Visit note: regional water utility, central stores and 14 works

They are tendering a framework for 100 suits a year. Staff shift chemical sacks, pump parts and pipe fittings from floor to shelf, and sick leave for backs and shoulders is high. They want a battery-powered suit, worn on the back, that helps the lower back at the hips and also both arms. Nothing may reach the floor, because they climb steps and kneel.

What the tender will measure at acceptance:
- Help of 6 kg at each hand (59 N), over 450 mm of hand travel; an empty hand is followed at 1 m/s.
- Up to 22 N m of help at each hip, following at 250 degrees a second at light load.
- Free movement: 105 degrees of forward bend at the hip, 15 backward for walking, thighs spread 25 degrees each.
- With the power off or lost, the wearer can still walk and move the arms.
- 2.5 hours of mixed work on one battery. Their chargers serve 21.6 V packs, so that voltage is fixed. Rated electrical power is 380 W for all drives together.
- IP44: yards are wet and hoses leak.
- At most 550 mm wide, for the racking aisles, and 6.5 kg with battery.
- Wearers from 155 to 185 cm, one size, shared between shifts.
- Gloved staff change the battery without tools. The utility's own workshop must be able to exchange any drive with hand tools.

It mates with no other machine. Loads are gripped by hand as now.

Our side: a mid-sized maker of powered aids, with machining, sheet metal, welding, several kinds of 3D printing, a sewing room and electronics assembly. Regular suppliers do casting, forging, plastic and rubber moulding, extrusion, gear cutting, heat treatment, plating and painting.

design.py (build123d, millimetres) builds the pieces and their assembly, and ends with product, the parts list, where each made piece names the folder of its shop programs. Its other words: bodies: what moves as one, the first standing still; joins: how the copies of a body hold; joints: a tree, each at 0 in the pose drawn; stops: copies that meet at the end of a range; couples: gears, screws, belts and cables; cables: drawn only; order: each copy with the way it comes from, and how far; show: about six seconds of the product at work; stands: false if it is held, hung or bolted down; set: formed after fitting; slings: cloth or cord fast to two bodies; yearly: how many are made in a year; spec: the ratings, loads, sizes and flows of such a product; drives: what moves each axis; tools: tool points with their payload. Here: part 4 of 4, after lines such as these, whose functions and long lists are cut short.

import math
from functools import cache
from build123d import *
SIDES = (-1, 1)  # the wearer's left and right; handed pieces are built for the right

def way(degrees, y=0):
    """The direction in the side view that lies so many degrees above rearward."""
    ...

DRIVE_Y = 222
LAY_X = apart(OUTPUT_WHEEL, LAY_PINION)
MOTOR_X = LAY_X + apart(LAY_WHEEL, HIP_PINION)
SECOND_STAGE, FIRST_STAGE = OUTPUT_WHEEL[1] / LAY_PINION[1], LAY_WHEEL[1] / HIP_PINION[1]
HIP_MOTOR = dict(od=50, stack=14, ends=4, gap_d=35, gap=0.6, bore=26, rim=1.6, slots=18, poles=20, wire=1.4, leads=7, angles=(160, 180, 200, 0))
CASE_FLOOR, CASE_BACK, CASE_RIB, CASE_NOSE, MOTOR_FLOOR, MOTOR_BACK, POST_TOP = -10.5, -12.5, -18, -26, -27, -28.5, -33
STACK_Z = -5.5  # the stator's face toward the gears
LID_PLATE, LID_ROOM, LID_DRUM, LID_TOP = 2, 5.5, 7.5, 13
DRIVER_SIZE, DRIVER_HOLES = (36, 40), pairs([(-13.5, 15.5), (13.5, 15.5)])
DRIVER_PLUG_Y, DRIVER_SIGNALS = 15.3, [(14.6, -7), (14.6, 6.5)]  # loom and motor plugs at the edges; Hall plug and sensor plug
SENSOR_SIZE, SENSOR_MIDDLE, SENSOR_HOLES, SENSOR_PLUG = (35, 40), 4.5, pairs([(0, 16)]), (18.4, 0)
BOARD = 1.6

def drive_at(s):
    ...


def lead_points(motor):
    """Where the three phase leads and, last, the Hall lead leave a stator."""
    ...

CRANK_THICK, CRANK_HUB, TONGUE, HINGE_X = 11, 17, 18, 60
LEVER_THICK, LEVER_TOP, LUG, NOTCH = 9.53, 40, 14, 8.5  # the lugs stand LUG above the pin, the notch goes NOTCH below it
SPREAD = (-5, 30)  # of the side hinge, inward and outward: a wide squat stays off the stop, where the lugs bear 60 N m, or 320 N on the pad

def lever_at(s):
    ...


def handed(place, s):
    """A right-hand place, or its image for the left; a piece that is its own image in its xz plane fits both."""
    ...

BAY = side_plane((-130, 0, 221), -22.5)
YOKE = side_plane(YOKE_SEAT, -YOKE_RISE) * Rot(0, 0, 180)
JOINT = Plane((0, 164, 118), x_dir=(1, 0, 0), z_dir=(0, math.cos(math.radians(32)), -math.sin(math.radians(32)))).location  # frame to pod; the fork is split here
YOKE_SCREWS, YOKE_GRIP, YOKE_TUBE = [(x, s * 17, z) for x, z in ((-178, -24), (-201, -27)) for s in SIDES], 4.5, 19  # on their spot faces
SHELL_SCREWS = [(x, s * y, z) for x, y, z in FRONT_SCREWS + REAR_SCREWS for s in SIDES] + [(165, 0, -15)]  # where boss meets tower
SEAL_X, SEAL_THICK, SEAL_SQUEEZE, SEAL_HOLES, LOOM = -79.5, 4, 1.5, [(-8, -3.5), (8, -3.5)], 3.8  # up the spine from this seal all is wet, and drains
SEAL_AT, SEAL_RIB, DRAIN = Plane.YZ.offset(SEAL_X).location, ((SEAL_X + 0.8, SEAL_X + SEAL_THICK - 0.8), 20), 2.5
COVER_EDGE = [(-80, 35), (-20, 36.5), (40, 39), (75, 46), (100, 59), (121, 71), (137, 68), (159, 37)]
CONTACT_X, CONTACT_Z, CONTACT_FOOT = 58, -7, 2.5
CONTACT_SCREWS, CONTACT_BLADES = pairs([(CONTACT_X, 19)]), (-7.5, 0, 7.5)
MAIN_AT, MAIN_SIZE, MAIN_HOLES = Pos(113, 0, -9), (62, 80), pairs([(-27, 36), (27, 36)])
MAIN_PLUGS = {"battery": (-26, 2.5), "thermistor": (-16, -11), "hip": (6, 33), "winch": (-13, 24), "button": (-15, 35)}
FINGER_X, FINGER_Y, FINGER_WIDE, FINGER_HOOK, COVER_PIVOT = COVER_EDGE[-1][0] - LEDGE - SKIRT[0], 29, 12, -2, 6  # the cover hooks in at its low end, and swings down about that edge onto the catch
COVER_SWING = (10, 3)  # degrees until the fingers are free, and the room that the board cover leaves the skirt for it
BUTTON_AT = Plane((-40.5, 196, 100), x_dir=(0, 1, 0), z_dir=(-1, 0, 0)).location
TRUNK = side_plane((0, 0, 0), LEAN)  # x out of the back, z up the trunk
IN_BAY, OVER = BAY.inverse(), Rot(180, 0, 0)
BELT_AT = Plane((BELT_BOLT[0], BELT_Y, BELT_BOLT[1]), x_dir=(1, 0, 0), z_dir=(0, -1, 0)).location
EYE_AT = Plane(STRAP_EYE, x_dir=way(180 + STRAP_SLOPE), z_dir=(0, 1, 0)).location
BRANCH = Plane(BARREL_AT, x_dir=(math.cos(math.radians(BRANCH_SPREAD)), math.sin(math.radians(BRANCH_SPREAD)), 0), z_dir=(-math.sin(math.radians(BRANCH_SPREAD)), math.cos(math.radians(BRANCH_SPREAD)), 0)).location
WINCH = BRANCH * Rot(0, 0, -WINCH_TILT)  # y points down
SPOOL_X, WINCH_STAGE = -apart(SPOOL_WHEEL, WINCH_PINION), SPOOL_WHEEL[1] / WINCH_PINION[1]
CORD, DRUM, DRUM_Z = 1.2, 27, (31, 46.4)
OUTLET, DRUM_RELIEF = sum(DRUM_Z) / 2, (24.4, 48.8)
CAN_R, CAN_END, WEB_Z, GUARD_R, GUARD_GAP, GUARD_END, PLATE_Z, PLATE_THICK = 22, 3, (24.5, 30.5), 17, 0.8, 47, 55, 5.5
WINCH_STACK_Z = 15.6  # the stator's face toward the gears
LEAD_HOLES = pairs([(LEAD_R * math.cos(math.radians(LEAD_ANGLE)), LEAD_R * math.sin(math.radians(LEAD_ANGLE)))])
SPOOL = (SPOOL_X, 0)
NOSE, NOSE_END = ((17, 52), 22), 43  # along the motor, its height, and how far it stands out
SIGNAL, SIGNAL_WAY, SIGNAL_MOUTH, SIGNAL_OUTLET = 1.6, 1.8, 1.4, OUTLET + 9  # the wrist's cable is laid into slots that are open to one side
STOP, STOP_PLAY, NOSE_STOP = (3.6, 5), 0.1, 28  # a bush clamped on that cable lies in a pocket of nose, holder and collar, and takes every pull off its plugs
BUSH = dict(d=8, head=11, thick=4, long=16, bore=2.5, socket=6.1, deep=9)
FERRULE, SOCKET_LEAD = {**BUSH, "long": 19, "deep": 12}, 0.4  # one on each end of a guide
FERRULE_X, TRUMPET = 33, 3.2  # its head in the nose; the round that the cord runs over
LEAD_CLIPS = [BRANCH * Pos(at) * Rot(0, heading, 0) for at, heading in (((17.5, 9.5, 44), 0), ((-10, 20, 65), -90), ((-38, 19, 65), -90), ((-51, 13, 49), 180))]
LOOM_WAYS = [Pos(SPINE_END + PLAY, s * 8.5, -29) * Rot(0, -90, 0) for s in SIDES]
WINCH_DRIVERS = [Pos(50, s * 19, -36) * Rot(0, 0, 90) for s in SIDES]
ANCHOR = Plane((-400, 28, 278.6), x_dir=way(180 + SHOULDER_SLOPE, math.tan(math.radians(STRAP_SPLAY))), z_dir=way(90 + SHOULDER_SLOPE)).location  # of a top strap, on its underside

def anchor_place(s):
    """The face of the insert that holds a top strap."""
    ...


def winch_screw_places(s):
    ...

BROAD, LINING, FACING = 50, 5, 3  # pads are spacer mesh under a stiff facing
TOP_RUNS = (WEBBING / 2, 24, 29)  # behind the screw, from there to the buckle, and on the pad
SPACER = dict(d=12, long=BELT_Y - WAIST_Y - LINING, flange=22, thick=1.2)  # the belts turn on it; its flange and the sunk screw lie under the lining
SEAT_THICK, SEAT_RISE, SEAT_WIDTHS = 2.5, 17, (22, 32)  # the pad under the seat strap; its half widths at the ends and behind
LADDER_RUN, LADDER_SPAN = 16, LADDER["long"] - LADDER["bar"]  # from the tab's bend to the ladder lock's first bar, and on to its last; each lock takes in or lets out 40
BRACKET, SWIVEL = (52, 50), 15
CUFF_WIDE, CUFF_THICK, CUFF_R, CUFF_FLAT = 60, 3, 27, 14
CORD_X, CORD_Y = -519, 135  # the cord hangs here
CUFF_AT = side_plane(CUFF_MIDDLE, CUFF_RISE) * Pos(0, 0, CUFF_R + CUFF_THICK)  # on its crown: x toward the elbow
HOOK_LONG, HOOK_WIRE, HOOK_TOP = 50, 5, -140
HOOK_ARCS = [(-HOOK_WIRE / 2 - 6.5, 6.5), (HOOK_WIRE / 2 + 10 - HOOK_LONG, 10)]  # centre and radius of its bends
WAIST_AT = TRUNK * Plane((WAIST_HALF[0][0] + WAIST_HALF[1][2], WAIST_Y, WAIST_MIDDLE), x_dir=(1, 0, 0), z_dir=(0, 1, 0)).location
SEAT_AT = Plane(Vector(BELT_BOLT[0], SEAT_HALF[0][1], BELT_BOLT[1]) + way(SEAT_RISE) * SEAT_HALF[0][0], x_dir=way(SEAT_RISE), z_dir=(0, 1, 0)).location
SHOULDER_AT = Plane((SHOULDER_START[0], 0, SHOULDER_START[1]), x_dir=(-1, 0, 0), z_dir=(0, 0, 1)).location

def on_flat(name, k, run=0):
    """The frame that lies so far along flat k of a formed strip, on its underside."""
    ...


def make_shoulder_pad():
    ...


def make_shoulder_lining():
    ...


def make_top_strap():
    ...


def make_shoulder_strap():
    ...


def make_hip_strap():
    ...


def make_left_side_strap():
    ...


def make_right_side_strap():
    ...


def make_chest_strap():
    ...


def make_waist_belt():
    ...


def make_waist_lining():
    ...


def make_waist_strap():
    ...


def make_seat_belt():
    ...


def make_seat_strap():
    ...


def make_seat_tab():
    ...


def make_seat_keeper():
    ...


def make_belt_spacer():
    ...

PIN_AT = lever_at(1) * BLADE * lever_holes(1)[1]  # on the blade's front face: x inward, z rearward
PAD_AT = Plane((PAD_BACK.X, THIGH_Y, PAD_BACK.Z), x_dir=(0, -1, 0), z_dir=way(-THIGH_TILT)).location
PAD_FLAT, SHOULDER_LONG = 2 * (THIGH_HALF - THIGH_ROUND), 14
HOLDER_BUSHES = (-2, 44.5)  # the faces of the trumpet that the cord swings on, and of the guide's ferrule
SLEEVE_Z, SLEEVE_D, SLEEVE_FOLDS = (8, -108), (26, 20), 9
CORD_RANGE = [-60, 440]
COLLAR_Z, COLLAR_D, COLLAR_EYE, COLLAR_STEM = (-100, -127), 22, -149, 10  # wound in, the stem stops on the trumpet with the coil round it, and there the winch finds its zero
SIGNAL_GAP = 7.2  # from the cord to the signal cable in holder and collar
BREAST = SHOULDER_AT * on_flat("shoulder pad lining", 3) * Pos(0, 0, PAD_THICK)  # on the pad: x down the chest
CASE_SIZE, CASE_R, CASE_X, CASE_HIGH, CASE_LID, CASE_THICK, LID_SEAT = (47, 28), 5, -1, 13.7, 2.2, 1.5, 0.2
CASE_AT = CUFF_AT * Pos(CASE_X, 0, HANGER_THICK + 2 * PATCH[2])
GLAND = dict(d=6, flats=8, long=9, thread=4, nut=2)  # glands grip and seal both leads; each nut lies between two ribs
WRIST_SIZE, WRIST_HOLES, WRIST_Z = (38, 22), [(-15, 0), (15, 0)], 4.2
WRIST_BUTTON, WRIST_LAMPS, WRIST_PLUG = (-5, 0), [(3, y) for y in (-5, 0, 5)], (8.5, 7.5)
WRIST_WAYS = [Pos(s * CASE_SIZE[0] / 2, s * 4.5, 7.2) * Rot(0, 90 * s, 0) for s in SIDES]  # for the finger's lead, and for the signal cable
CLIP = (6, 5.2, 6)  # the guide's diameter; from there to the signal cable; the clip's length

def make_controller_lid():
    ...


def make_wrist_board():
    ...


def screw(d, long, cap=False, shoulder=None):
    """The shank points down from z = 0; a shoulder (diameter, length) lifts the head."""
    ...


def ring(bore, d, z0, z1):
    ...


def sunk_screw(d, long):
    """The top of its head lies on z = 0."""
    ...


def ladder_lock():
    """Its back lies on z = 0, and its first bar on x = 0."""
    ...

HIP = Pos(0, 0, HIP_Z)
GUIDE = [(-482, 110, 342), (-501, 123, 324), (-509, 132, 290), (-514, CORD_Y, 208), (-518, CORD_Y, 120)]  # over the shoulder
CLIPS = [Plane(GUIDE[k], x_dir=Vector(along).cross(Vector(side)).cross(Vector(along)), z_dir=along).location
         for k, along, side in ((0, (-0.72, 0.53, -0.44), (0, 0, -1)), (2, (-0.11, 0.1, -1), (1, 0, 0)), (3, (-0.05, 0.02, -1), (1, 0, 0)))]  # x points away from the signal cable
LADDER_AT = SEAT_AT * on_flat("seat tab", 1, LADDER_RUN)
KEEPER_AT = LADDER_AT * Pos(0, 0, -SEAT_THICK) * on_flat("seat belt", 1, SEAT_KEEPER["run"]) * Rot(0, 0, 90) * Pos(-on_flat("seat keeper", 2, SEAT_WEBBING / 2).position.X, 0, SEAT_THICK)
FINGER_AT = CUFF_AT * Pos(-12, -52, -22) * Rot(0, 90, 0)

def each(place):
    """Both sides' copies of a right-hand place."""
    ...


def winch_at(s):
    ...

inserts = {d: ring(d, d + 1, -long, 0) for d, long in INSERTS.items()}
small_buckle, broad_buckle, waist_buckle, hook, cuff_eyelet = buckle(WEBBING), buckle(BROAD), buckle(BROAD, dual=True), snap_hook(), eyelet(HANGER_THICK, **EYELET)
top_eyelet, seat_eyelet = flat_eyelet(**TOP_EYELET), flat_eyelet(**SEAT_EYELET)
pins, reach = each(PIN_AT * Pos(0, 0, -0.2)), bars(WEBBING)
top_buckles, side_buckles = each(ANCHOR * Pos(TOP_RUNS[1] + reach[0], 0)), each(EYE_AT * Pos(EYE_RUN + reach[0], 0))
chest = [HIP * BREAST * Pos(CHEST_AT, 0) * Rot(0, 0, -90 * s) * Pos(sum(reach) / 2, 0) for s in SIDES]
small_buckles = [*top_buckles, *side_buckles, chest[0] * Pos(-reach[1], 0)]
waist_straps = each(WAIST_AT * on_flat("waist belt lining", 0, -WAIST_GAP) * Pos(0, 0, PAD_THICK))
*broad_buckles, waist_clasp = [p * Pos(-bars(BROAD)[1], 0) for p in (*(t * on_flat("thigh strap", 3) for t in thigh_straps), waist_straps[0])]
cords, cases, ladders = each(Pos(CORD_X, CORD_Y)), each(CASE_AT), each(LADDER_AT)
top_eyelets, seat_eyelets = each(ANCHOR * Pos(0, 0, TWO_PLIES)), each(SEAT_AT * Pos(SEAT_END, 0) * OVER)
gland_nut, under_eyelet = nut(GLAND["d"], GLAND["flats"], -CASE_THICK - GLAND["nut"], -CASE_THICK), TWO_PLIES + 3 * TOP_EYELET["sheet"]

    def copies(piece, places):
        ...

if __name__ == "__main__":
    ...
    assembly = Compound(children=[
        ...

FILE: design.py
        *copies(make_wrist_board(), [c * Pos(0, 0, WRIST_Z) for c in cases]),  # Wrist board
        *copies(make_controller_lid(), [c * Pos(0, 0, CASE_HIGH) for c in cases]),  # Controller lid
        *copies(inserts[2.5], [c * Pos(*p, WRIST_Z) for c in cases for p in WRIST_HOLES]),  # Controller insert
        *copies(screw(2.5, 12), [c * Pos(*p, CASE_HIGH + LID_SEAT) for c in cases for p in WRIST_HOLES]),  # Controller screw
        HIP * FINGER_AT * ring(15, 17, 0, 25),  # Finger sensor-1
        HIP * SHOULDER_AT * make_shoulder_lining(),  # Shoulder lining-1
        HIP * SHOULDER_AT * Pos(0, 0, LINING) * make_shoulder_pad(),  # Shoulder pad-1
        *copies(inserts[4], [HIP * anchor_place(s) for s in SIDES]),  # Anchor insert
        *copies(ring(4.3, 12, 0, 1), [HIP * anchor_place(s) * Pos(0, 0, under_eyelet) for s in SIDES]),  # Anchor washer
        *copies(screw(4, 10), [HIP * anchor_place(s) * Pos(0, 0, under_eyelet + 1) for s in SIDES]),  # Anchor screw
        *copies(make_top_strap(), each(ANCHOR * Pos(-TOP_RUNS[0], 0))),  # Top strap
        *copies(top_eyelet[0], top_eyelets),  # Top eyelet
        *copies(top_eyelet[1], top_eyelets),  # Top eyelet washer
        *copies(make_shoulder_strap(), [b * Pos(reach[1], 0) for b in top_buckles]),  # Shoulder strap
        *copies(make_hip_strap(), each(EYE_AT)),  # Hip strap
        side_buckles[0] * Pos(reach[1], 0) * make_left_side_strap(),  # Left side strap-1
        side_buckles[1] * Pos(reach[1], 0) * make_right_side_strap(),  # Right side strap-1
        *copies(make_chest_strap(), chest),  # Chest strap
        *copies(small_buckle[0], small_buckles),  # Buckle socket
        *copies(small_buckle[1], small_buckles),  # Buckle plug
        *copies(broad_buckle[0], broad_buckles),  # Broad buckle socket
        *copies(broad_buckle[1], broad_buckles),  # Broad buckle plug
        HIP * WAIST_AT * make_waist_lining(),  # Waist lining-1
        HIP * WAIST_AT * Pos(0, 0, LINING) * make_waist_belt(),  # Waist belt-1
        *copies(make_waist_strap(), waist_straps),  # Waist strap
        waist_clasp * waist_buckle[0],  # Waist buckle socket-1
        waist_clasp * waist_buckle[1],  # Waist buckle plug-1
        *copies(make_seat_tab(), each(SEAT_AT)),  # Seat tab
        *copies(seat_eyelet[0], seat_eyelets),  # Seat eyelet
        *copies(seat_eyelet[1], seat_eyelets),  # Seat eyelet washer
        *copies(ladder_lock(), ladders),  # Ladder lock
        ladders[1] * Pos(LADDER_SPAN, 0) * make_seat_strap(),  # Seat strap-1
        ladders[1] * Pos(0, 0, -SEAT_THICK) * make_seat_belt(),  # Seat belt-1
        *copies(make_seat_keeper(), each(KEEPER_AT)),  # Seat keeper
        *copies(inserts[5], each(BELT_AT)),  # Belt insert
        *copies(make_belt_spacer(), each(BELT_AT)),  # Belt spacer
        *copies(sunk_screw(5, 16), each(BELT_AT * Pos(0, 0, SPACER["long"] + SPACER["thick"]))),  # Belt screw
    ])


# ---------------------------------------------------------------- the product
GREY, BLACK, CLOTH = "#63656a paint", "#1c1c1e plastic", "black fabric"
ALLOY, GEAR_STEEL = "aluminium 6061-T6", "case-hardening steel 16MnCr5"
MADE = [
    (["Inner shell", "Back shell"], "PA6-GF30", GREY),
    (["Battery cover", "Cover catch", "Left pod", "Right pod", "Left pod cover", "Right pod cover", "Yoke tray", "Yoke lid"], "PA12", GREY),
    (["Left thigh pad", "Right thigh pad", "Holder", "Collar", "Controller case", "Controller lid", "Guide clip", "Board cover"], "PA12", BLACK),
    (["Gear case", "Gear lid", "Magnet cup", "Winch case", "Winch plate", "Belt spacer"], ALLOY, "aluminium"),
    (["Hip rotor hub", "Winch rotor hub"], "aluminium 7075-T6", "aluminium"),
    (["Hip crank", "Spool"], "aluminium 7075-T6", "black anodised aluminium"),
    (["Left lever", "Right lever"], ALLOY, "#55575b paint"),
    (["Output gear", "Lay pinion", "Lay wheel", "Hip pinion", "Winch pinion"], GEAR_STEEL, "steel"),
    (["Cord bush"], "stainless steel 303", "stainless steel"),
    (["Guide ferrule"], "stainless steel 304", "stainless steel"),
    (["Thigh cushion"], "foam", CLOTH),
    (["Spine seal", "Joint gasket", "Cover gasket", "Controller gasket"], "foam", "black rubber"),
    (["Key film"], "PET", "clear"),
    (["Shoulder pad", "Shoulder lining", "Waist belt", "Waist lining"], "fabric", CLOTH),
    (["Top strap", "Shoulder strap", "Hip strap", "Left side strap", "Right side strap", "Chest strap", "Waist strap", "Seat belt", "Thigh strap", "Cuff"], "fabric", CLOTH),
    (["Seat strap", "Seat tab", "Seat keeper", "Holder strap", "Cuff hanger", "Cuff tab"], "fabric", CLOTH),
    (["Main board", "Driver board", "Angle board", "Wrist board"], "FR4", "green"),
]
# Crank screws, pad pins and the screws in the drives, winches and straps are set with threadlocker; those through a pod or the inner shell also have sealant under the head
STANDARD = {
    "INSERT M5x7": ["Pod insert", "Spine insert", "Pad insert", "Belt insert"], "INSERT M4x6": ["Shell insert", "Anchor insert"], "INSERT M3x4": ["Cover insert", "Yoke insert", "Contact insert"],
    "ISO4762 M5x12": ["Pod screw"], "ISO4762 M3x10": ["Cover screw", "Yoke lid screw", "Drive screw", "Winch screw"],
    "ISO7380 M5x30": ["Yoke screw"], "ISO7380 M4x10": ["Shell screw", "Anchor screw"], "ISO10642 M5x16": ["Belt screw"], "ISO7380 M6x12": ["Crank screw"], "ISO7380 M3x6": ["Contact screw"],
    "ISO7380 M3x8": ["Gear lid screw", "Web screw"], "ISO7380 M3x12": ["Plate screw"], "ISO7380 M2.5x6": ["Sensor screw", "Driver screw"], "ISO7380 M2.5x12": ["Controller screw"],
    "TAPPING 2.2x6.5": ["Board screw"], "TAPPING 2.2x9.5": ["Board cover screw", "Catch screw"], "INSERT M2.5x3": ["Controller insert"],
    "ISO2338 3x16": ["Dowel"], "ISO2338 2x10": ["Plate dowel"], "ISO10511 M4": ["Hinge nut"], "ORING 39x2": ["Nose ring"],
    **{f"BEARING {size}": [f"{name} bearing inner", f"{name} bearing outer"] for name, size in (("Main", 6804), ("Tail", 6901), ("Pinion", 696), ("Rotor", 686), ("Spool", 684))},
}
MOTORS = {"Hip": ("hip motor kit: frameless brushless, 50 x 14, bore 26, 21.6 V, 0.42 N m, Hall sensors, thermistor", (95, 32, 2, 54)),
          "Winch": ("winch motor kit: frameless brushless, 40 x 12, bore 17, 21.6 V, 290 rpm a volt, 0.15 N m, Hall sensors, thermistor", (50, 30, 1.5, 30))}
MOTOR_PARTS = [("stator", "laminated silicon steel", "steel"), ("windings", "copper, potted", "copper"), ("leads", "copper wire in ptfe, glass-epoxy board", "green"), ("rotor", "steel ring with neodymium magnets", "nickel")]


def thread(d, pitch, z0, z1, male=True, at=(0, 0)):
    return {"male": male, "d": d, "pitch": pitch, "from": [*at, z0], "to": [*at, z1]}


def unit(name, material, finish, grams, **more):
    return {"bought": name, "material": material, "finish": finish, "grams": grams, **more}


HOOK, EYELET_SET, HOOK_AND_LOOP = "carabiner 50 x 5 with red gate, 100 kg", "brass eyelet 8 x 14 and its washer, set in 2 mm of webbing", "hook-and-loop fastener 38 x 24, hook side self-adhesive"
BUTTONS = {("Push button", "Button nut"): "sealed low-head push button M12, momentary, 24 V 2 A", ("Power button", "Power button nut"): "sealed low-head push button M12, latching, 24 V 2 A"}
GLANDS = {("Wrist gland", "Gland nut"): ("miniature cable gland M6 x 0.75 with seal and lock nut, for a 1.5 to 2.5 mm cable, IP67", 3.8), ("Blind plug", "Blind plug nut"): ("blanking plug M6 x 0.75 with seal and lock nut, IP67", 1.9)}
BUCKLE_UNITS = (("Buckle", "25 mm", (3.2, 2.8)), ("Broad buckle", "50 mm", (12.2, 10.8)), ("Waist buckle", "50 mm, adjustable at both ends", (14, 10.8)))
UNITS = {
    **{f"{name} {part}": unit(title, material, finish, g) for name, (title, grams) in MOTORS.items() for (part, material, finish), g in zip(MOTOR_PARTS, grams)},
    **{f"{name} {half}": unit(f"side-release buckle {size}, acetal, black", "pom", "black plastic", g) for name, size, grams in BUCKLE_UNITS for half, g in zip(("socket", "plug"), grams)},
    "Ladder lock": unit("ladder lock buckle 38 mm, acetal, black", "pom", "black plastic", 2.9),
    "Battery": unit("lithium-ion battery pack 21.6 V 3 Ah 20 A with protection and thermistor", "cells in a PC case", "black plastic", 360),
    "Contact block": unit("battery blade connector with guide posts, 3 poles, 20 A", "PBT with brass blades", "black plastic", 5),
    "Sensor magnet": unit("encoder disc magnet 6 x 2.5, neodymium N35H, magnetised across its diameter", "neodymium magnet", "chrome", 0.53),
    "Hip lead bush": unit("insulating cable bush 4 x 2.6, nylon", "PA6", "white plastic", 0.03),
    "Winch lead bush": unit("insulating cable bush 7 x 5.6, nylon", "PA6", "white plastic", 0.12),
    "Light pipe": unit("light pipe 3 x 32", "PC", "clear", 0.27),
    "Lamp lens": unit("light pipe 3 x 2.5", "PC", "clear", 0.02),
    **{button: unit(title, "stainless steel 304", "blackened steel", 5.8, threads=[thread(12, 0.75, 0, -12)]) for (button, _), title in BUTTONS.items()},
    **{its_nut: unit(title, "nickel brass", "nickel", 1.1, threads=[thread(12, 0.75, -3.5, -6.5, False)]) for (_, its_nut), title in BUTTONS.items()},
    "Loom grommet": unit("rubber grommet for a 12 mm hole, 2 mm panel, with a skin for a 4 mm cable", "rubber", "black rubber", 1, flexible=True),
    "Rubber key": unit("snap-in push-button cap with plunger for an 8 mm hole, 2 mm panel, silicone 70 Shore A, 1 mm travel", "silicone", "light grey rubber", 0.25, flexible=True),
    **{name: unit(title, "nickel brass", "blackened steel", g, threads=[thread(GLAND["d"], 0.75, 0, -GLAND["thread"])]) for (name, _), (title, g) in GLANDS.items()},
    **{name: unit(title, "nickel brass", "nickel", 0.45, threads=[thread(GLAND["d"], 0.75, -CASE_THICK, -CASE_THICK - GLAND["nut"], False)]) for (_, name), (title, _) in GLANDS.items()},
    "Cable stop": unit("clamp-on strain relief bush 3.6 x 5 for a 1.6 mm cable, nylon", "PA6", "black plastic", 0.05),
    "Keeper pin": unit("spring pin ISO 8752 2 x 20, stainless", "stainless spring steel 301", "stainless steel", 0.31),
    **{f"{name} eyelet{part}": unit(f"flat stainless eyelet {size} and its washer, set in two plies of webbing", "stainless steel 304", "stainless steel", g)
       for name, size, grams in (("Top", "4.3 x 11", (0.34, 0.18)), ("Seat", "12.2 x 23", (1.5, 0.9))) for part, g in zip(("", " washer"), grams)},
    **{f"Cuff {side} tape": unit("sew-on hook-and-loop fastener 50 wide, hook 50 long, loop 75", "fabric", CLOTH, 1) for side in ("hook", "loop")},
    "Hinge bush": unit("flanged composite plain bush 5 x 7 x 6, flange 10", "mild steel strip with sintered bronze and PTFE lining", "tin-plated steel", 1.1),
    "Eyelet": unit(EYELET_SET, "brass", "nickel", 0.59),
    "Eyelet washer": unit(EYELET_SET, "brass", "nickel", 0.21),
    **{f"{side} patch": unit(HOOK_AND_LOOP, "fabric", CLOTH, 0.3) for side in ("Hook", "Loop")},
    "Shaft seal": unit("lip seal 20 x 30 x 5, nbr", "rubber", "black rubber", 3),
    "Hinge screw": unit("shoulder screw 5 x 40, M4, 12.9", "alloy steel 12.9", "blackened steel", 8.8, threads=[thread(4, 0.7, 0, -8)]),
    "Pad pin": unit("shoulder screw 6 x 14, M5, 12.9", "alloy steel 12.9", "blackened steel", 6.8, threads=[thread(5, 0.8, 0, -9.5)]),
    "Crank washer": unit("large washer DIN 440 M6, 22 x 2", "mild steel", "blackened steel", 5.5),
    "Anchor washer": unit("large or penny washer ISO7093 M4, 12 x 1, zinc steel", "mild steel", "zinc steel", 0.8),
    **{f"{name} tape": unit(f"self-adhesive soft closed-cell foam sealing tape 1.5 thick, {size}", "foam", "black rubber", g)
       for name, size, g in (("Left", "2 wide, left run", 0.2), ("Rear", "3 wide, rear run", 0.3), ("Right", "2 wide, right run", 0.2), ("Cover", "2.5 wide", 0.6),
                             ("Tray", "2 wide, rear run", 0.2), ("Crotch", "2 wide, front run", 0.15))},
    "Snap hook": unit(HOOK, "mild steel", "blackened steel", 13.3),
    "Hook gate": unit(HOOK, "mild steel", "#c0283c paint", 3.7),
    "Sleeve": unit("gathered fabric cable sleeve 26 mm, stretches to 600", "fabric", CLOTH, 12),

    "Finger sensor": unit("force-sensing resistor in a finger sleeve 15 mm", "fabric", CLOTH, 3),
}
NAMES = {-1: "left", 1: "right"}


def of(s, name, count=1, which=None, first=0):
    """The names of one side's copies, where each side has count of them."""
    return [f"{name}-{first + count * (s > 0) + k + 1}" for k in (range(count) if which is None else which)]


def one(s, name):
    """One side's copy of a shared piece, or its handed piece for a name in small letters."""
    return of(s, name)[0] if name[0].isupper() else f"{NAMES[s].title()} {name}-1"


def some(s, *names):
    return [one(s, n) for n in names]


def every(name, last, first=1):
    return [f"{name}-{k}" for k in range(first, last + 1)]


def rings(s, name, count=1, which=None):
    return of(s, f"{name} bearing inner", count, which) + of(s, f"{name} bearing outer", count, which)


def point(s, *xyz, place=Location()):
    """A point on side s, given for either side."""
    p = (HIP * place * Pos(*xyz)).position
    return [p.X, s * abs(p.Y), p.Z]


def axis(place, sign=1):
    return list(Plane(place).z_dir * sign)


def wrist_glands(s):
    """Gland and nut at the controller's hand end, and at its elbow end."""
    return [["Wrist gland-3", "Gland nut-3"] if s > 0 else ["Blind plug-1", "Blind plug nut-1"], some(s, "Wrist gland", "Gland nut")]


def cable_stops(s):
    """In the nose, the holder and the collar."""
    return [of(s, "Cable stop", first=first)[0] for first in (0, 2, 4)]


def bodies(s):
    return {
        "crank": [*some(s, "Output gear", "Magnet cup", "Sensor magnet", "Main bearing inner", "Tail bearing inner", "Hip crank", "Crank washer", "Crank screw"), *of(s, "Hinge bush", 2)],
        "lay shaft": [*some(s, "Lay pinion", "Lay wheel"), *of(s, "Pinion bearing inner", 4, (0, 1))],
        "hip rotor": [*some(s, "Hip pinion", "Hip rotor hub", "Hip rotor"), *of(s, "Pinion bearing inner", 4, (2, 3))],
        "lever": some(s, "lever", "Hinge screw", "Hinge nut"),
        "pad": some(s, "thigh pad", "Pad insert", "Pad pin", "Thigh cushion", "Thigh strap", "Broad buckle socket", "Broad buckle plug"),
        "spool": [one(s, "Spool"), *of(s, "Spool bearing inner", 3, (0, 1))],
        "winch rotor": [*some(s, "Winch pinion", "Winch rotor hub", "Winch rotor", "Rotor bearing inner"), *of(s, "Spool bearing inner", 3, (2,))],
        "cuff": [*some(s, "Collar", "Snap hook", "Hook gate", "Cuff", "Cuff hanger", "Cuff tab", "Eyelet", "Eyelet washer", "Loop patch", "Hook patch", "Controller case", "Wrist board", "Controller gasket", "Controller lid", "Key film"),
                 *some(s, "Rubber key", "Cuff hook tape", "Cuff loop tape"), cable_stops(s)[2], *of(s, "Controller insert", 2), *of(s, "Controller screw", 2), *sum(wrist_glands(s), []), *(["Finger sensor-1"] if s > 0 else [])],
    }


HIP_RANGE = [-108, 32]  # from the stoop: 20 degrees behind upright to 120 bent
PER_DEGREE = math.pi * DRUM / 360


def joints(s):
    side, winch = NAMES[s], winch_at(s)
    hinge = lambda name, on, moves, at, along, **more: {"name": f"{side} {name}", "type": "hinge", "on": on if on == "frame" else f"{side} {on}", "moves": f"{side} {moves}", "at": list(at), "axis": list(along), **more}
    return [
        hinge("hip", "frame", "crank", point(s, 0, DRIVE_Y, 0), (0, 1, 0), range=HIP_RANGE),
        hinge("lay shaft", "frame", "lay shaft", point(s, 0, DRIVE_Y, LAY_X), (0, 1, 0)),
        hinge("hip rotor", "frame", "hip rotor", point(s, 0, DRIVE_Y, MOTOR_X), (0, 1, 0)),
        hinge("spread", "crank", "lever", point(s, HINGE_X, 0, place=lever_at(s)), -Plane(lever_at(s)).y_dir, range=list(SPREAD), holds_by="posed"),
        hinge("pad swivel", "lever", "pad", point(s, 0, 0, LEVER_THICK / 2, place=PIN_AT), axis(PIN_AT), range=[-SWIVEL, SWIVEL], holds_by="load"),
        hinge("winch", "frame", "spool", (winch * Pos(*SPOOL, DRUM_Z[1])).position, axis(winch, -s), range=[round(v / PER_DEGREE) for v in CORD_RANGE]),
        hinge("winch rotor", "frame", "winch rotor", (winch * Pos(0, 0, DRUM_Z[1])).position, axis(winch, -s)),
        {"name": f"{side} cord", "type": "cord", "on": "frame", "moves": f"{side} cuff", "at": point(s, CORD_X, CORD_Y, HOLDER_BUSHES[0]), "axis": [0, 0, -1], "range": CORD_RANGE},
    ]


def stops(s):
    ends = [*(("spread", end, some(s, "lever", "Hip crank")) for end in SPREAD), *(("pad swivel", end, some(s, "lever", "thigh pad")) for end in (-SWIVEL, SWIVEL)),
            ("hip", HIP_RANGE[0], some(s, "Output gear", "Gear case")), ("cord", CORD_RANGE[0], some(s, "Collar", "Cord bush"))]
    return [{"joint": f"{NAMES[s]} {joint}", "at": end, "between": pair} for joint, end, pair in ends]


def couples(s):
    side = NAMES[s]
    return [
        {"follows": f"{side} lay shaft", "drive": f"{side} hip", "ratio": -SECOND_STAGE, "between": some(s, "Lay pinion", "Output gear")},
        {"follows": f"{side} hip rotor", "drive": f"{side} lay shaft", "ratio": -FIRST_STAGE, "between": some(s, "Hip pinion", "Lay wheel")},
        {"follows": f"{side} winch rotor", "drive": f"{side} winch", "ratio": -WINCH_STAGE, "between": some(s, "Winch pinion", "Spool")},
        {"follows": f"{side} cord", "drive": f"{side} winch", "ratio": PER_DEGREE, "drum": one(s, "Spool")},
    ]


def joins(s):
    # Inserts stand as pressed; they are knurled and set hot
    # A strap is sewn to itself round a plain bar; through a ladder lock it is only reeved, and its tail sets its length
    # A holder's strap takes the thrust of the cord guide; it is wound round the holder's bar, and both its ends are sewn to the shoulder pad before the guide is pinned in
    def to(host, how, *names):
        return [[n, host, how] for n in names]

    small, broad = lambda half, k: f"Buckle {half}-{k}", lambda half, k: f"Broad buckle {half}-{k}"
    k, pad = 1 + (s > 0), "Shoulder pad-1"
    return [
        *to(one(s, "pod cover"), "press", *of(s, "Cover insert", 4)), *to(one(s, "pod"), "press", one(s, "Belt insert"), *of(s, "Pod insert", 4)),
        *to(one(s, "Gear case"), "press", *some(s, "Shaft seal", "Main bearing outer"), *of(s, "Pinion bearing outer", 4, (0, 2)), *of(s, "Dowel", 2)),
        *to(one(s, "Gear lid"), "press", one(s, "Tail bearing outer"), *of(s, "Pinion bearing outer", 4, (1, 3))),
        *to(one(s, "Hip crank"), "press", *of(s, "Hinge bush", 2)), *to(one(s, "Magnet cup"), "glue", *some(s, "Output gear", "Sensor magnet")),
        *to(one(s, "Lay pinion"), "press", one(s, "Lay wheel")), *to(one(s, "Hip pinion"), "press", one(s, "Hip rotor hub")),
        *(some(s, a, b) + ["glue"] for a, b in (("Hip stator", "Gear case"), ("Hip rotor", "Hip rotor hub"), ("Winch stator", "Winch case"), ("Winch rotor", "Winch rotor hub"), ("Thigh cushion", "thigh pad"),
                                                   ("Joint gasket", "pod"), ("Cover gasket", "pod cover"), ("Controller gasket", "Controller lid"), ("Key film", "Controller lid"), ("Hook patch", "Controller case"))),
        *to(one(s, "Winch case"), "press", one(s, "Rotor bearing outer"), *of(s, "Spool bearing outer", 3, (0,)), *of(s, "Plate dowel", 2)), *to(one(s, "Winch plate"), "press", *of(s, "Spool bearing outer", 3, (1, 2))),
        *to(one(s, "Winch pinion"), "press", *some(s, "Winch rotor hub", "Rotor bearing inner")), *to(one(s, "Controller lid"), "snap", one(s, "Rubber key")),
        *to(one(s, "Gear case"), "glue", *of(s, "Hip lead bush", 4)), *to(one(s, "Winch case"), "glue", one(s, "Winch lead bush")), *to(one(s, "Controller case"), "press", *of(s, "Controller insert", 2)),
        *to(one(s, "thigh pad"), "press", one(s, "Pad insert")), *to(one(s, "Thigh strap"), "sew", broad("socket", k), broad("plug", k)),
        *to("Yoke tray-1", "press", one(s, "Anchor insert")), *to("Yoke tray-1", "snap", one(s, "Loom grommet")), *to(one(s, "Holder"), "glue", *some(s, "Cord bush", "Sleeve"), cable_stops(s)[1]),
        *to(one(s, "Holder"), "press", *of(s, "Keeper pin", 2)), *to(one(s, "Collar"), "glue", cable_stops(s)[2]),
        *to(one(s, "Cuff"), "sew", *some(s, "Cuff hook tape", "Cuff loop tape")),
        *to(pad, "sew", *some(s, "Shoulder strap", "side strap", "Chest strap", "Holder strap")), *to("Waist belt-1", "sew", one(s, "Waist strap")), *to("Seat belt-1", "sew", one(s, "Seat keeper")),
        *to(one(s, "Cuff hanger"), "sew", *some(s, "Cuff", "Cuff tab", "Loop patch")), *to(one(s, "Ladder lock"), "sew", one(s, "Seat tab"), "Seat strap-1"),
        *(some(s, a, b) + ["linked"] for a, b in (("Snap hook", "Collar"), ("Snap hook", "Eyelet"))), *to(one(s, "Holder strap"), "tie", one(s, "Holder")), *to(one(s, "Hip strap"), "sew", one(s, "pod"), small("socket", k + 2)),
        *([one(s, strap), half, "sew"] for strap, half in (("Top strap", small("socket", k)), ("Shoulder strap", small("plug", k)), ("side strap", small("plug", k + 2)),
                                                             ("Chest strap", small("socket" if s > 0 else "plug", 5)), ("Waist strap", f"Waist buckle {'socket' if s > 0 else 'plug'}-1"))),
    ]


def put(names, along=None, travel=40, **more):
    return {"put": [names] if isinstance(names, str) else names, **({"from": list(along), "travel": travel} if along else {}), **more}


def threaded(names):
    return put(names, in_place="threaded")


def group(name, *steps):
    return {"group": name, "steps": list(steps)}


def hip_steps(s):
    side, out, back = NAMES[s], (0, s, 0), (0, -s, 0)
    lever, pin, joint = Plane(lever_at(s)), axis(PIN_AT), Plane(handed(JOINT, s)).z_dir
    front, inward, (button, its_nut) = lever.y_dir * s, axis(handed(PIN_AT * Rot(0, 90, 0), s)), list(BUTTONS)[s > 0]
    return [
        group(f"{side} rotor", put(one(s, "Hip pinion")), put(one(s, "Hip rotor hub"), back), put(one(s, "Hip rotor"), out)),
        group(f"{side} lay shaft", put(one(s, "Lay pinion")), put(one(s, "Lay wheel"), out)),
        group(f"{side} gear lid", put(one(s, "Gear lid")), put(rings(s, "Tail"), back), put(rings(s, "Pinion", 4, (1,)), back), put(rings(s, "Pinion", 4, (3,)), back)),
        group(f"{side} drive", put(one(s, "Gear case")), put(one(s, "Shaft seal"), out), put(rings(s, "Main"), out), put(rings(s, "Pinion", 4, (0,)), out), put(rings(s, "Pinion", 4, (2,)), out), put(of(s, "Dowel", 2), out),
              put(of(s, "Hip lead bush", 4), back), put(some(s, "Hip stator", "Hip windings", "Hip leads"), out), put(f"@{side} rotor", out), put(one(s, "Output gear"), out, 50), put(one(s, "Magnet cup"), out), put(one(s, "Sensor magnet"), out), put(f"@{side} lay shaft", out),
              put(f"@{side} gear lid", out), put(of(s, "Gear lid screw", 6), out), put(one(s, "Angle board"), out), put(of(s, "Sensor screw", 2), out),
              put(one(s, "Driver board"), back), put(of(s, "Driver screw", 4), back)),
        group(f"{side} pod", put(one(s, "pod")), put(one(s, "Belt insert"), back), put(of(s, "Pod insert", 4), -joint), put(one(s, "Joint gasket"), -joint), put(one(s, "Nose ring"), back)),
        put(f"@{side} pod", joint), put(of(s, "Pod screw", 4), -joint, 85), put(f"{button}-1", (-1, 0, 0)), put(f"{its_nut}-1", path=[[22, 0, 0], [0, s * 20, -20], [0, s * 30, 0]]),
        put(f"@{side} drive", out, 70), put(of(s, "Drive screw", 6), back, 50),
        group(f"{side} pod cover", put(one(s, "pod cover")), put(of(s, "Cover insert", 4), back), put(one(s, "Cover gasket"), back)),
        put(f"@{side} pod cover", out), put(of(s, "Cover screw", 4), back, 70),
        group(f"{side} pad", put(one(s, "thigh pad")), put(one(s, "Pad insert"), pin), put(one(s, "Thigh cushion"), [-v for v in axis(PAD_AT)])),
        group(f"{side} lever", put(one(s, "Hip crank")), put(of(s, "Hinge bush", 2, (0,)), -lever.y_dir), put(of(s, "Hinge bush", 2, (1,)), lever.y_dir), put(one(s, "lever"), lever.x_dir),
              put(one(s, "Hinge screw"), front, 55), put(one(s, "Hinge nut"), -front), put(f"@{side} pad", inward, 60), put(one(s, "Pad pin"), pin)),
        put(f"@{side} lever", back, 20), put(one(s, "Crank washer"), back, 15), put(one(s, "Crank screw"), back, 20),
    ]


def winch_steps(s):
    side, out, back = NAMES[s], axis(winch_at(s)), axis(winch_at(s), -1)
    below = axis(YOKE * winch_screw_places(-s)[0])
    return [
        group(f"{side} winch plate", put(one(s, "Winch plate")), put(rings(s, "Spool", 3, (1,)), back), put(rings(s, "Spool", 3, (2,)), back)),
        group(f"{side} winch rotor", put(one(s, "Winch rotor hub")), put(one(s, "Winch rotor"), back)),
        group(f"{side} winch", put(one(s, "Winch case")), put(one(s, "Winch lead bush"), out), put(rings(s, "Rotor"), out), put(rings(s, "Spool", 3, (0,)), out), put(one(s, "Winch pinion"), out, 55), put(one(s, "Spool"), out),
              put(of(s, "Plate dowel", 2), out), put(f"@{side} winch plate", out), put(of(s, "Plate screw", 2), out), put(some(s, "Winch stator", "Winch windings", "Winch leads"), back), put(f"@{side} winch rotor", back)),
        put(f"@{side} winch", axis(YOKE), 60), put([*of(s, "Winch screw", 2), one(s, "Web screw")], below),
        put(f"Driver board-{3 + (s > 0)}", axis(YOKE), 50), put(of(s, "Board screw", 4, first=2), axis(YOKE), 50), put([one(s, "Guide ferrule"), cable_stops(s)[0]], axis(YOKE)),
    ]


def buckled(name, k, place, *straps):
    """A buckle is closed and brought to its place, and its straps are sewn round its bars."""
    return [put([f"{name} socket-{k}", f"{name} plug-{k}"], place, 12), *map(threaded, straps)]


def harness_steps(s):
    k = 1 + (s > 0)
    return [
        *buckled("Broad buckle", k, axis(handed(PAD_AT * Pos(-PAD_FLAT / 2, 0) * on_flat("thigh strap", 3), s)), one(s, "Thigh strap")),
        threaded(one(s, "Top strap")), put(some(s, "Top eyelet", "Top eyelet washer"), axis(anchor_place(s)), 10), put(one(s, "Anchor washer"), axis(anchor_place(s))), put(one(s, "Anchor screw"), axis(anchor_place(s))), threaded(one(s, "Hip strap")),
    ]


def arm_steps(s):
    side, crown, up, down = NAMES[s], axis(CUFF_AT), (0, 0, 1), (0, 0, -1)

    def hooked(name, z, end):
        """In past the open gate, and round the hook's upper or lower bend."""
        return put(name, turn={"at": point(s, CORD_X, CORD_Y, HOOK_TOP + z), "axis": [0, 1, 0], "angle": -90 * end}, path=[[0, 0, -4 * end], [-30, 0, 0]], aside={one(s, "Hook gate"): [0, s * 12, 0]})

    return [
        group(f"{side} holder", put(one(s, "Holder")), put(one(s, "Cord bush"), down)), put(f"@{side} holder", axis(BREAST)), threaded(one(s, "Holder strap")),
        put(of(s, "Guide ferrule", first=2), up), put(of(s, "Keeper pin", 2), (-1, 0, 0)), put(cable_stops(s)[1], (-1, 0, 0)),
        put(of(s, "Guide clip", len(CLIPS)), (-1, 0, 0)), put(one(s, "Sleeve"), down),
        group(f"{side} controller lid", put(one(s, "Controller lid")), put(one(s, "Controller gasket"), axis(CUFF_AT, -1)), put(one(s, "Rubber key"), crown)),
        group(f"{side} controller", put(one(s, "Controller case")), *(step for (body, its_nut), p in zip(wrist_glands(s), WRIST_WAYS) for step in (put(its_nut, crown), put(body, axis(CASE_AT * p), 10))),
              put(of(s, "Controller insert", 2), crown), put(one(s, "Wrist board"), crown), put(f"@{side} controller lid", crown), put(of(s, "Controller screw", 2), crown), put(one(s, "Key film"), crown)),
        group(f"{side} cuff", put(one(s, "Cuff hanger")), put(some(s, "Eyelet", "Eyelet washer"), (-1, 0, 0), 10), put(one(s, "Cuff tab"), (1, 0, 0)), put(one(s, "Cuff"), axis(CUFF_AT, -1)),
              threaded(some(s, "Cuff loop tape", "Cuff hook tape")), put(some(s, "Loop patch", "Hook patch"), crown, 10), put(f"@{side} controller", crown, 10)),
        group(f"{side} hook", put(some(s, "Snap hook", "Hook gate")), hooked(one(s, "Collar"), HOOK_ARCS[0][0], 1), hooked(f"@{side} cuff", HOOK_ARCS[1][0], -1)), put(f"@{side} hook", down, 70),
        put(cable_stops(s)[2], (-1, 0, 0)),
    ]


def cable(d, points, moving=None, finish="black rubber"):
    """Through the points in turn; moving is (body, the number of the first point that it carries)."""
    near = [Vector(points[min(k + 1, len(points) - 1)]) - Vector(points[max(k - 1, 0)]) for k in range(len(points))]
    return {"d": d, "finish": finish, "through": [[moving[0] if moving and k >= moving[1] else "frame", p, list(v.normalized())] for k, (p, v) in enumerate(zip(points, near))]}


def cables(s):
    at = lambda place, *points: [point(s, *p, place=place) for p in points]
    free, main, drive, winch, nose, cuff = Location(), BAY * MAIN_AT, drive_at(s), YOKE * WINCH, YOKE * BRANCH, f"{NAMES[s]} cuff"
    motor, plumb = drive * Pos(MOTOR_X, 0), Pos(CORD_X, CORD_Y)
    hip_driver, winch_driver = motor * Pos(0, 0, POST_TOP) * OVER, YOKE * WINCH_DRIVERS[s < 0]
    edge, low, upright, (hall, sensor) = DRIVER_SIZE[1] / 2, BOARD + 1, BOARD + 4, DRIVER_SIGNALS  # where plugs take their leads
    plug = lambda name, *heights: at(main, *((*MAIN_PLUGS[name], z) for z in heights))
    in_case = lambda *points: at(CASE_AT, *((x, s * y, z) for x, y, z in points))  # both controllers are alike
    through = lambda k, *depths: in_case(*((WRIST_WAYS[k] * Pos(0, 0, z)).position for z in depths))
    socket, mouth, (trumpet, upper) = FERRULE["long"] - FERRULE["deep"], FERRULE["long"], HOLDER_BUSHES
    guide = [*at(nose, *((FERRULE_X + x, 0, OUTLET) for x in (socket, mouth))), *at(free, *GUIDE), *at(plumb, *((0, 0, upper + z) for z in (mouth + 6, mouth, socket)))]
    clipped = lambda k, x, y: at(YOKE * LEAD_CLIPS[k], (x, y, -3), (x, y, 3))
    round_winch = lambda x, y: [*at(nose, (14 + 0.7 * x, 18 + y, 57 - 0.7 * x), (5, 20.5 + y, 63 + x)), *clipped(1, x, y), *clipped(2, x, y)]  # under the plate's end
    from_stator = lambda x: at(winch, *((LEAD_HOLES[1][0] + x, LEAD_HOLES[1][1], z) for z in (WINCH_STACK_Z + 7, WEB_Z[1] + 1)))
    beside = lambda k: at(CLIPS[k], *((-CLIP[1], 0, z) for z in (-4, 4)))
    signal = [*at(winch_driver, (*sensor, upright), (*sensor, 11)), *at(nose, (-58, 8, 64)), *round_winch(0.5, -1.6)[:0:-1],
              *at(nose, (14, 13, 60), (13.5, 5.5, 52.5), (16.5, 0, 48.3), *((x, -SIGNAL / 2, SIGNAL_OUTLET) for x in (21, NOSE_STOP, NOSE_END, NOSE_END + 5))),
              *at(free, (-472, 107, 348)), *beside(0), *at(free, (-498, 119, 352), (-512, 126, 344), (-514, 130, 318)), *beside(1), *beside(2), *at(plumb, *((-SIGNAL_GAP, 0, z) for z in (upper + 45, upper + 12, SLEEVE_Z[0])))]
    wrist = [*at(plumb, (-SIGNAL_GAP, 0, COLLAR_Z[0]), (-SIGNAL_GAP, 0, COLLAR_Z[1] + 4), (-SIGNAL_GAP, 0, COLLAR_Z[1]), (-32, 0, -168), (-22, s * 3, -210), (-14, s * 4.5, -232)),
             *through(1, 12, 8, -4), *in_case((15, 6, 10), (10.5, 7.5, 12), (*WRIST_PLUG, WRIST_Z + upright))]
    finger = [*in_case((WRIST_PLUG[0], -WRIST_PLUG[1], WRIST_Z + upright), (6, -8, 12), (-10, -7, 10)), *through(0, -4, 8, 12),
              *at(CUFF_AT, (-48, -17, 13), (-44, -43, 14), (-15, -66, 12), (30, -74, 2), (68, -66, -10), (68, -50, -20)), *at(FINGER_AT, (0, 8, 45), (0, 8, 25))]
    cord = [*at(winch, (SPOOL_X + 5.1, -12.5, OUTLET), (4, -3.2, OUTLET)), *at(nose, (FERRULE_X + 2, 0, OUTLET)), *guide, *at(plumb, (0, 0, trumpet + BUSH["long"]), (0, 0, trumpet))]
    # Within the sleeve the signal cable is a coil of 28 turns, 17 across: 45 long when closed, and at full stroke 548 of its 1350
    # It has an aramid core, and lies in open slots. It and the finger's and motors' leads get their plug housings on the bench, once they are through their glands and bushes.
    return [
        cable(2.5, at(BAY, (CONTACT_X + 5, CONTACT_BLADES[2], -3), (73, 7, -2), (80, 4, 10)) + plug("battery", 22, 12), finish="red plastic" if s > 0 else "black rubber"),
        cable(LOOM, plug("hip", 11, 17) + at(main, (8, 45, 19), (11, 54, 8), (14, 62, 0)) + at(free, (-8, 90, 160), (-4, 130, 138)) + at(JOINT, (2, 0, -6), (2, 0, 8)) + at(hip_driver, (16, 22, 9), (4, 26, 4), (0, edge, low))),
        *(cable(1.4, at(motor, (x, y, STACK_Z - 25), (x - 1.5, y / 2 + 9, -32), (-15, 23, -34)) + at(hip_driver, (2 * k - 4, -edge - 5, low), (2 * k - 3, -edge, low))) for k, (x, y) in enumerate(lead_points(HIP_MOTOR)[:3])),
        cable(2, at(motor, (*lead_points(HIP_MOTOR)[3], STACK_Z - 19.2), (*lead_points(HIP_MOTOR)[3], MOTOR_BACK - 2)) + at(hip_driver, (21, -3, 5), (17, -5.5, 9), (*hall, upright))),
        cable(2, at(drive, (SENSOR_PLUG[0] + 3, 0, LID_TOP - 1.5), (27, -7, 11), (38, -14, 10.5), (60, -15, 10), (84, -17, 5.5), (96, -21, 2), (98, -21, -15), (96, -19, -33)) + at(hip_driver, (18, 10, 9), (*sensor, upright))),
        *(cable(1.2, at(BUTTON_AT, (2.5 * k, 0, -23)) + at(free, (-12, 186 + k, 106 + k / 2)) + at(JOINT, (-5, -0.7 * k, 8), (-5, -0.7 * k, -6)) + at(free, (-14, 130, 138 + 0.7 * k), (-18, 90, 162 + 0.7 * k))
                + at(main * Pos(0.7 * k, 0), (-3, 58, 1.5), (-10, 45, 11), (*MAIN_PLUGS["button"], 13), (*MAIN_PLUGS["button"], 6))) for k in (-1, 1)),
        cable(LOOM, plug("winch", 11, 19) + at(main, (-26, 20, 18)) + at(BAY, (78, 17, -4), (68, 11, -12), (56, 8, -13), (30, 8, -8), (-30, 8, -4.5))
              + at(BAY * SEAL_AT, (*SEAL_HOLES[1], SEAL_THICK + 4), (*SEAL_HOLES[1], -4)) + at(YOKE, (-55, 7, -32), (-20, 7, -29)) + at(YOKE * LOOM_WAYS[1], (0, 0, 6), (0, 0, -3)) + at(winch_driver, (0, edge + 4, low + 0.5), (0, edge, low))),
        cable(3, from_stator(-1.1) + clipped(0, -1.1, 0.4) + round_winch(-1.1, 0.4) + at(nose, (-48.5, 15.5, 60)) + clipped(3, 0, 0) + at(nose, (-53, 14, 37), (-59, 15.5, 32.5)) + at(winch_driver, (0, -edge - 4, low), (0, -edge, low))),
        cable(2, from_stator(1.6) + clipped(0, 1.5, 0.6) + round_winch(1.5, 0.6) + at(nose, (-56, 11, 63)) + at(winch_driver, (*hall, 11), (*hall, upright))),
        cable(SIGNAL, signal + wrist, (cuff, len(signal))),
        cable(CLIP[0], guide),  # a jacketed, PTFE-lined steel coil with a ferrule crimped on each end; nose and holder lock their heads in
        cable(CORD, cord + at(plumb, (0, 0, trumpet + CORD_RANGE[0]), (0, 0, COLLAR_Z[1] + 8.5)), (cuff, len(cord)), "grey plastic"),  # polyethylene fibre that breaks at 1500 N
        cable(SIGNAL, finger, (cuff, 0)) if s > 0 else cable(1.6, at(BAY, (CONTACT_X + 5, 0.1, -3), (74, 1, -3), (86, 8, 6)) + plug("thermistor", 13, 6)),  # the finger's lead is 260 long
    ]


def hips(left, right):
    return {"left hip": left, "right hip": right}


def winches(paid_out):
    return {f"{NAMES[s]} winch": round(paid_out / PER_DEGREE) for s in SIDES}


TAPES, YOKE_TAPES = ["Left tape-1", "Rear tape-1", "Right tape-1"], ["Tray tape-1", "Crotch tape-1"]
SHELL_INSERTS = every("Shell insert", len(SHELL_SCREWS)) + every("Spine insert", len(YOKE_SCREWS))
product = {
    "name": "Powered back and arm lifting suit",
    "yearly": 100,
    "pieces": {**{n: {"folder": n.lower().replace(" ", "_"), "material": material, "finish": finish, **({"set": True} if n == "Guide ferrule" else {})} for names, material, finish in MADE for n in names},
               **{n: {"bought": size} for size, names in STANDARD.items() for n in names}, **UNITS},
    "bodies": {"frame": ["Inner shell-1"], **{f"{NAMES[s]} {name}": members for s in SIDES for name, members in bodies(s).items()}},
    "joins": [*([n, host, "press"] for host, names in (("Inner shell-1", every("Contact insert", 2)), ("Back shell-1", SHELL_INSERTS), ("Yoke lid-1", every("Yoke insert", 4))) for n in names),
              *([n, host, "glue"] for host, name in (("Battery cover-1", "Lamp lens"), ("Board cover-1", "Light pipe")) for n in every(name, 2)), ["Battery cover-1", "Back shell-1", "snap"], ["Battery cover-1", "Cover catch-1", "snap"],
              *([n, "Inner shell-1", "glue"] for n in ("Spine seal-1", *TAPES)), ["Cover tape-1", "Back shell-1", "glue"], *([n, "Yoke tray-1", "glue"] for n in YOKE_TAPES),
              ["Shoulder lining-1", "Shoulder pad-1", "sew"], ["Waist lining-1", "Waist belt-1", "sew"], ["Seat belt-1", "Seat strap-1", "sew"], *joins(-1), *joins(1)],
    "joints": joints(-1) + joints(1),
    "stops": stops(-1) + stops(1),
    "couples": couples(-1) + couples(1),
    "slings": [[one(s, "Sleeve"), "frame", f"{NAMES[s]} cuff"] for s in SIDES],
    # Hip: 0.42 N m x 33.3 x 0.95; 22 N m at 5.4 A. Winch: 0.15 N m x 7 x 0.95 at 4.6 A, or 74 N at the spool and 59 past guide and trumpet. Speeds are those at light load.
    # A winch takes up 1.2 m/s. Drawn out it makes 17.1 V for each m/s, so it runs free to 1.6 m/s, and a hip to 370 degrees a second; beyond that only the chopper loads them, a cord with 65 N.
    # Holding 6 kg, which the guide's friction helps, a winch motor loses 3 W; its driver eases off when the thermistor in the winding reads 90 degrees.
    "drives": [drive for s in SIDES for drive in ({"joint": f"{NAMES[s]} hip", "by": some(s, "Hip stator", "Hip rotor"), "rated": 13, "peak": 22, "speed": 280, "brake": False},
                                                  {"joint": f"{NAMES[s]} winch", "by": some(s, "Winch stator", "Winch rotor"), "rated": 1, "peak": 1.4, "speed": 5100, "brake": False})],
    "tools": [{"on": one(s, "Cuff"), "at": point(s, 0, 0, -CUFF_R - CUFF_THICK, place=CUFF_AT), "payload_kg": 6} for s in SIDES],
    # Rails: the pack gives 21.6 V and 20 A through the contact block to the main board's fuse and switch stage. The right pod's power button latches: let out, or with its lead broken,
    #   it opens that stage and the 3.3 V converter by itself. The stage blocks both ways, so the pack is neither loaded nor charged, and the drivers leave their bridges off without CAN: all drives go free.
    #   The controller can open the stage too, and shuts the way back into the pack alone while a cord runs out fast.
    #   The switched 21.6 V and CAN go to the four drivers in four-core looms, each behind a 6.3 A fuse: 5.4 A peak to each hip, and 4.4 A (95 W) to each winch, whose winding takes 6.4 A at the peak.
    #   The drivers bear 8 A, their plugs 6.5.
    #   Over 26.5 V a chopper on the main board burns what braking gives back and the pack won't take. Main board and drivers make their own 3.3 V, 0.1 A.
    #   The pack is plugged in live, so the main board's converter is fed through a damping resistor.
    # Hip motor: three phase leads, and the lead of Hall sensors and thermistor, to the driver on its case; the angle board's lead goes to the same driver.
    # Winch motor: a three-core lead, and that of Hall sensors and thermistor, to its driver in the yoke; the signal cable takes 3.3 V and a two-wire line from there to the wrist board, and that reads the finger sensor.
    # Power button, sensitivity button and the pack's thermistor: a pair each to the main board. There are no brakes and no fans.
    "cables": cables(-1) + cables(1),
    "order": [
        put("Inner shell-1"), put(every("Contact insert", 2), axis(BAY), 60), put("Contact block-1", axis(BAY), 60), put(every("Contact screw", 2), axis(BAY), 60), put("Main board-1", axis(BAY), 60), put(every("Board screw", 2), axis(BAY), 60),
        *hip_steps(-1), *hip_steps(1),
        put(TAPES, axis(BAY), 60), put("Spine seal-1", axis(BAY), 60),
        group("back shell", put("Back shell-1"), put(SHELL_INSERTS, axis(BAY, -1)), put("Cover catch-1", path=[list(Plane(BAY).x_dir * -2.2), axis(BAY, -50)]), put(every("Catch screw", 2), axis(BAY, -1))),
        put("@back shell", axis(BAY), 90), put(every("Shell screw", len(SHELL_SCREWS)), axis(BAY, -1), 60),
        group("yoke tray", put("Yoke tray-1"), put(every("Loom grommet", 2), axis(YOKE * LOOM_WAYS[0], -1), 10)),
        put("@yoke tray", axis(BAY, -1), 50), put(every("Yoke screw", 4), axis(BAY, -1)), *(put(one(s, "Anchor insert"), axis(anchor_place(s))) for s in SIDES), *winch_steps(-1), *winch_steps(1),
        put(YOKE_TAPES, axis(YOKE)), group("yoke lid", put("Yoke lid-1"), put(every("Yoke insert", 4), axis(YOKE, -1))), put("@yoke lid", axis(YOKE)), put(every("Yoke lid screw", 4), axis(YOKE, -1), 60),
        *harness_steps(-1), *harness_steps(1), *(put(one(s, "Ladder lock"), axis(handed(LADDER_AT, s), -1), 12) for s in SIDES), *map(threaded, every("Seat tab", 2)),
        *(put(some(s, "Seat eyelet", "Seat eyelet washer"), (0, -s, 0), 10) for s in SIDES), *map(threaded, ("Seat strap-1", "Seat belt-1", *every("Seat keeper", 2), "Waist belt-1")),
        *(put(one(s, n), (0, -s, 0)) for s in SIDES for n in ("Belt spacer", "Belt screw")), threaded("Waist lining-1"),
        *buckled("Waist buckle", 1, axis(TRUNK * Rot(0, -90, 0)), *every("Waist strap", 2)), threaded("Shoulder pad-1"), threaded("Shoulder lining-1"),
        *(step for s in SIDES for step in (*buckled("Buckle", 1 + (s > 0), axis(handed(ANCHOR * Rot(0, 60, 0), s)), one(s, "Shoulder strap")), *buckled("Buckle", 3 + (s > 0), (0, s, 0), one(s, "side strap")))),
        *buckled("Buckle", 5, axis(BREAST), *every("Chest strap", 2)), *arm_steps(-1), *arm_steps(1), put("Finger sensor-1", (0, -1, 0)),
        group("board cover", put("Board cover-1"), put(every("Light pipe", 2), axis(BAY, -1))), put("@board cover", axis(BAY), 60), put(every("Board cover screw", 2), axis(BAY), 60),
        put("Cover tape-1", axis(BAY), 60), put("Battery-1", axis(BAY), 60), group("cover", put("Battery cover-1"), put(every("Lamp lens", 2), axis(BAY, -1))),
        put("@cover", axis(BAY), 60, turn={"at": point(1, COVER_EDGE[-1][0], 0, COVER_PIVOT, place=BAY), "axis": [0, 1, 0], "angle": COVER_SWING[0]}),
    ],
    "show": [{"move": {**hips(20, 20), **winches(220)}, "seconds": 1.3}, {"move": {**hips(-88, -88), **winches(-50)}, "seconds": 2}, {"move": hips(-60, -104), "seconds": 0.7},
             {"move": hips(-104, -60), "seconds": 0.7}, {"move": {**hips(0, 0), **winches(0)}, "seconds": 1.5}],
    "stands": False,  # it is worn
    # Frame, pods, yoke and wrist controllers are shut by gaskets, tape, grommets and glands. What the cords carry in drains at the yoke's lowest place, or under the spools when it hangs head down, and all boards are varnished.
    "spec": {"grams": 5800, "volts": 21.6, "watts": 380, "ip": 44, "run_hours": 2.5,
             "loads": [{"joint": f"{NAMES[s]} hip", "newton_metres": 22} for s in SIDES] + [{"on": one(s, "Cuff"), "newtons": 59, "way": [0, 0, -1]} for s in SIDES]
             + [{"on": one(s, "Belt spacer"), "newtons": 170, "way": list(way(45))} for s in SIDES]},  # a hip's reaction, with half the weight of suit and load
}
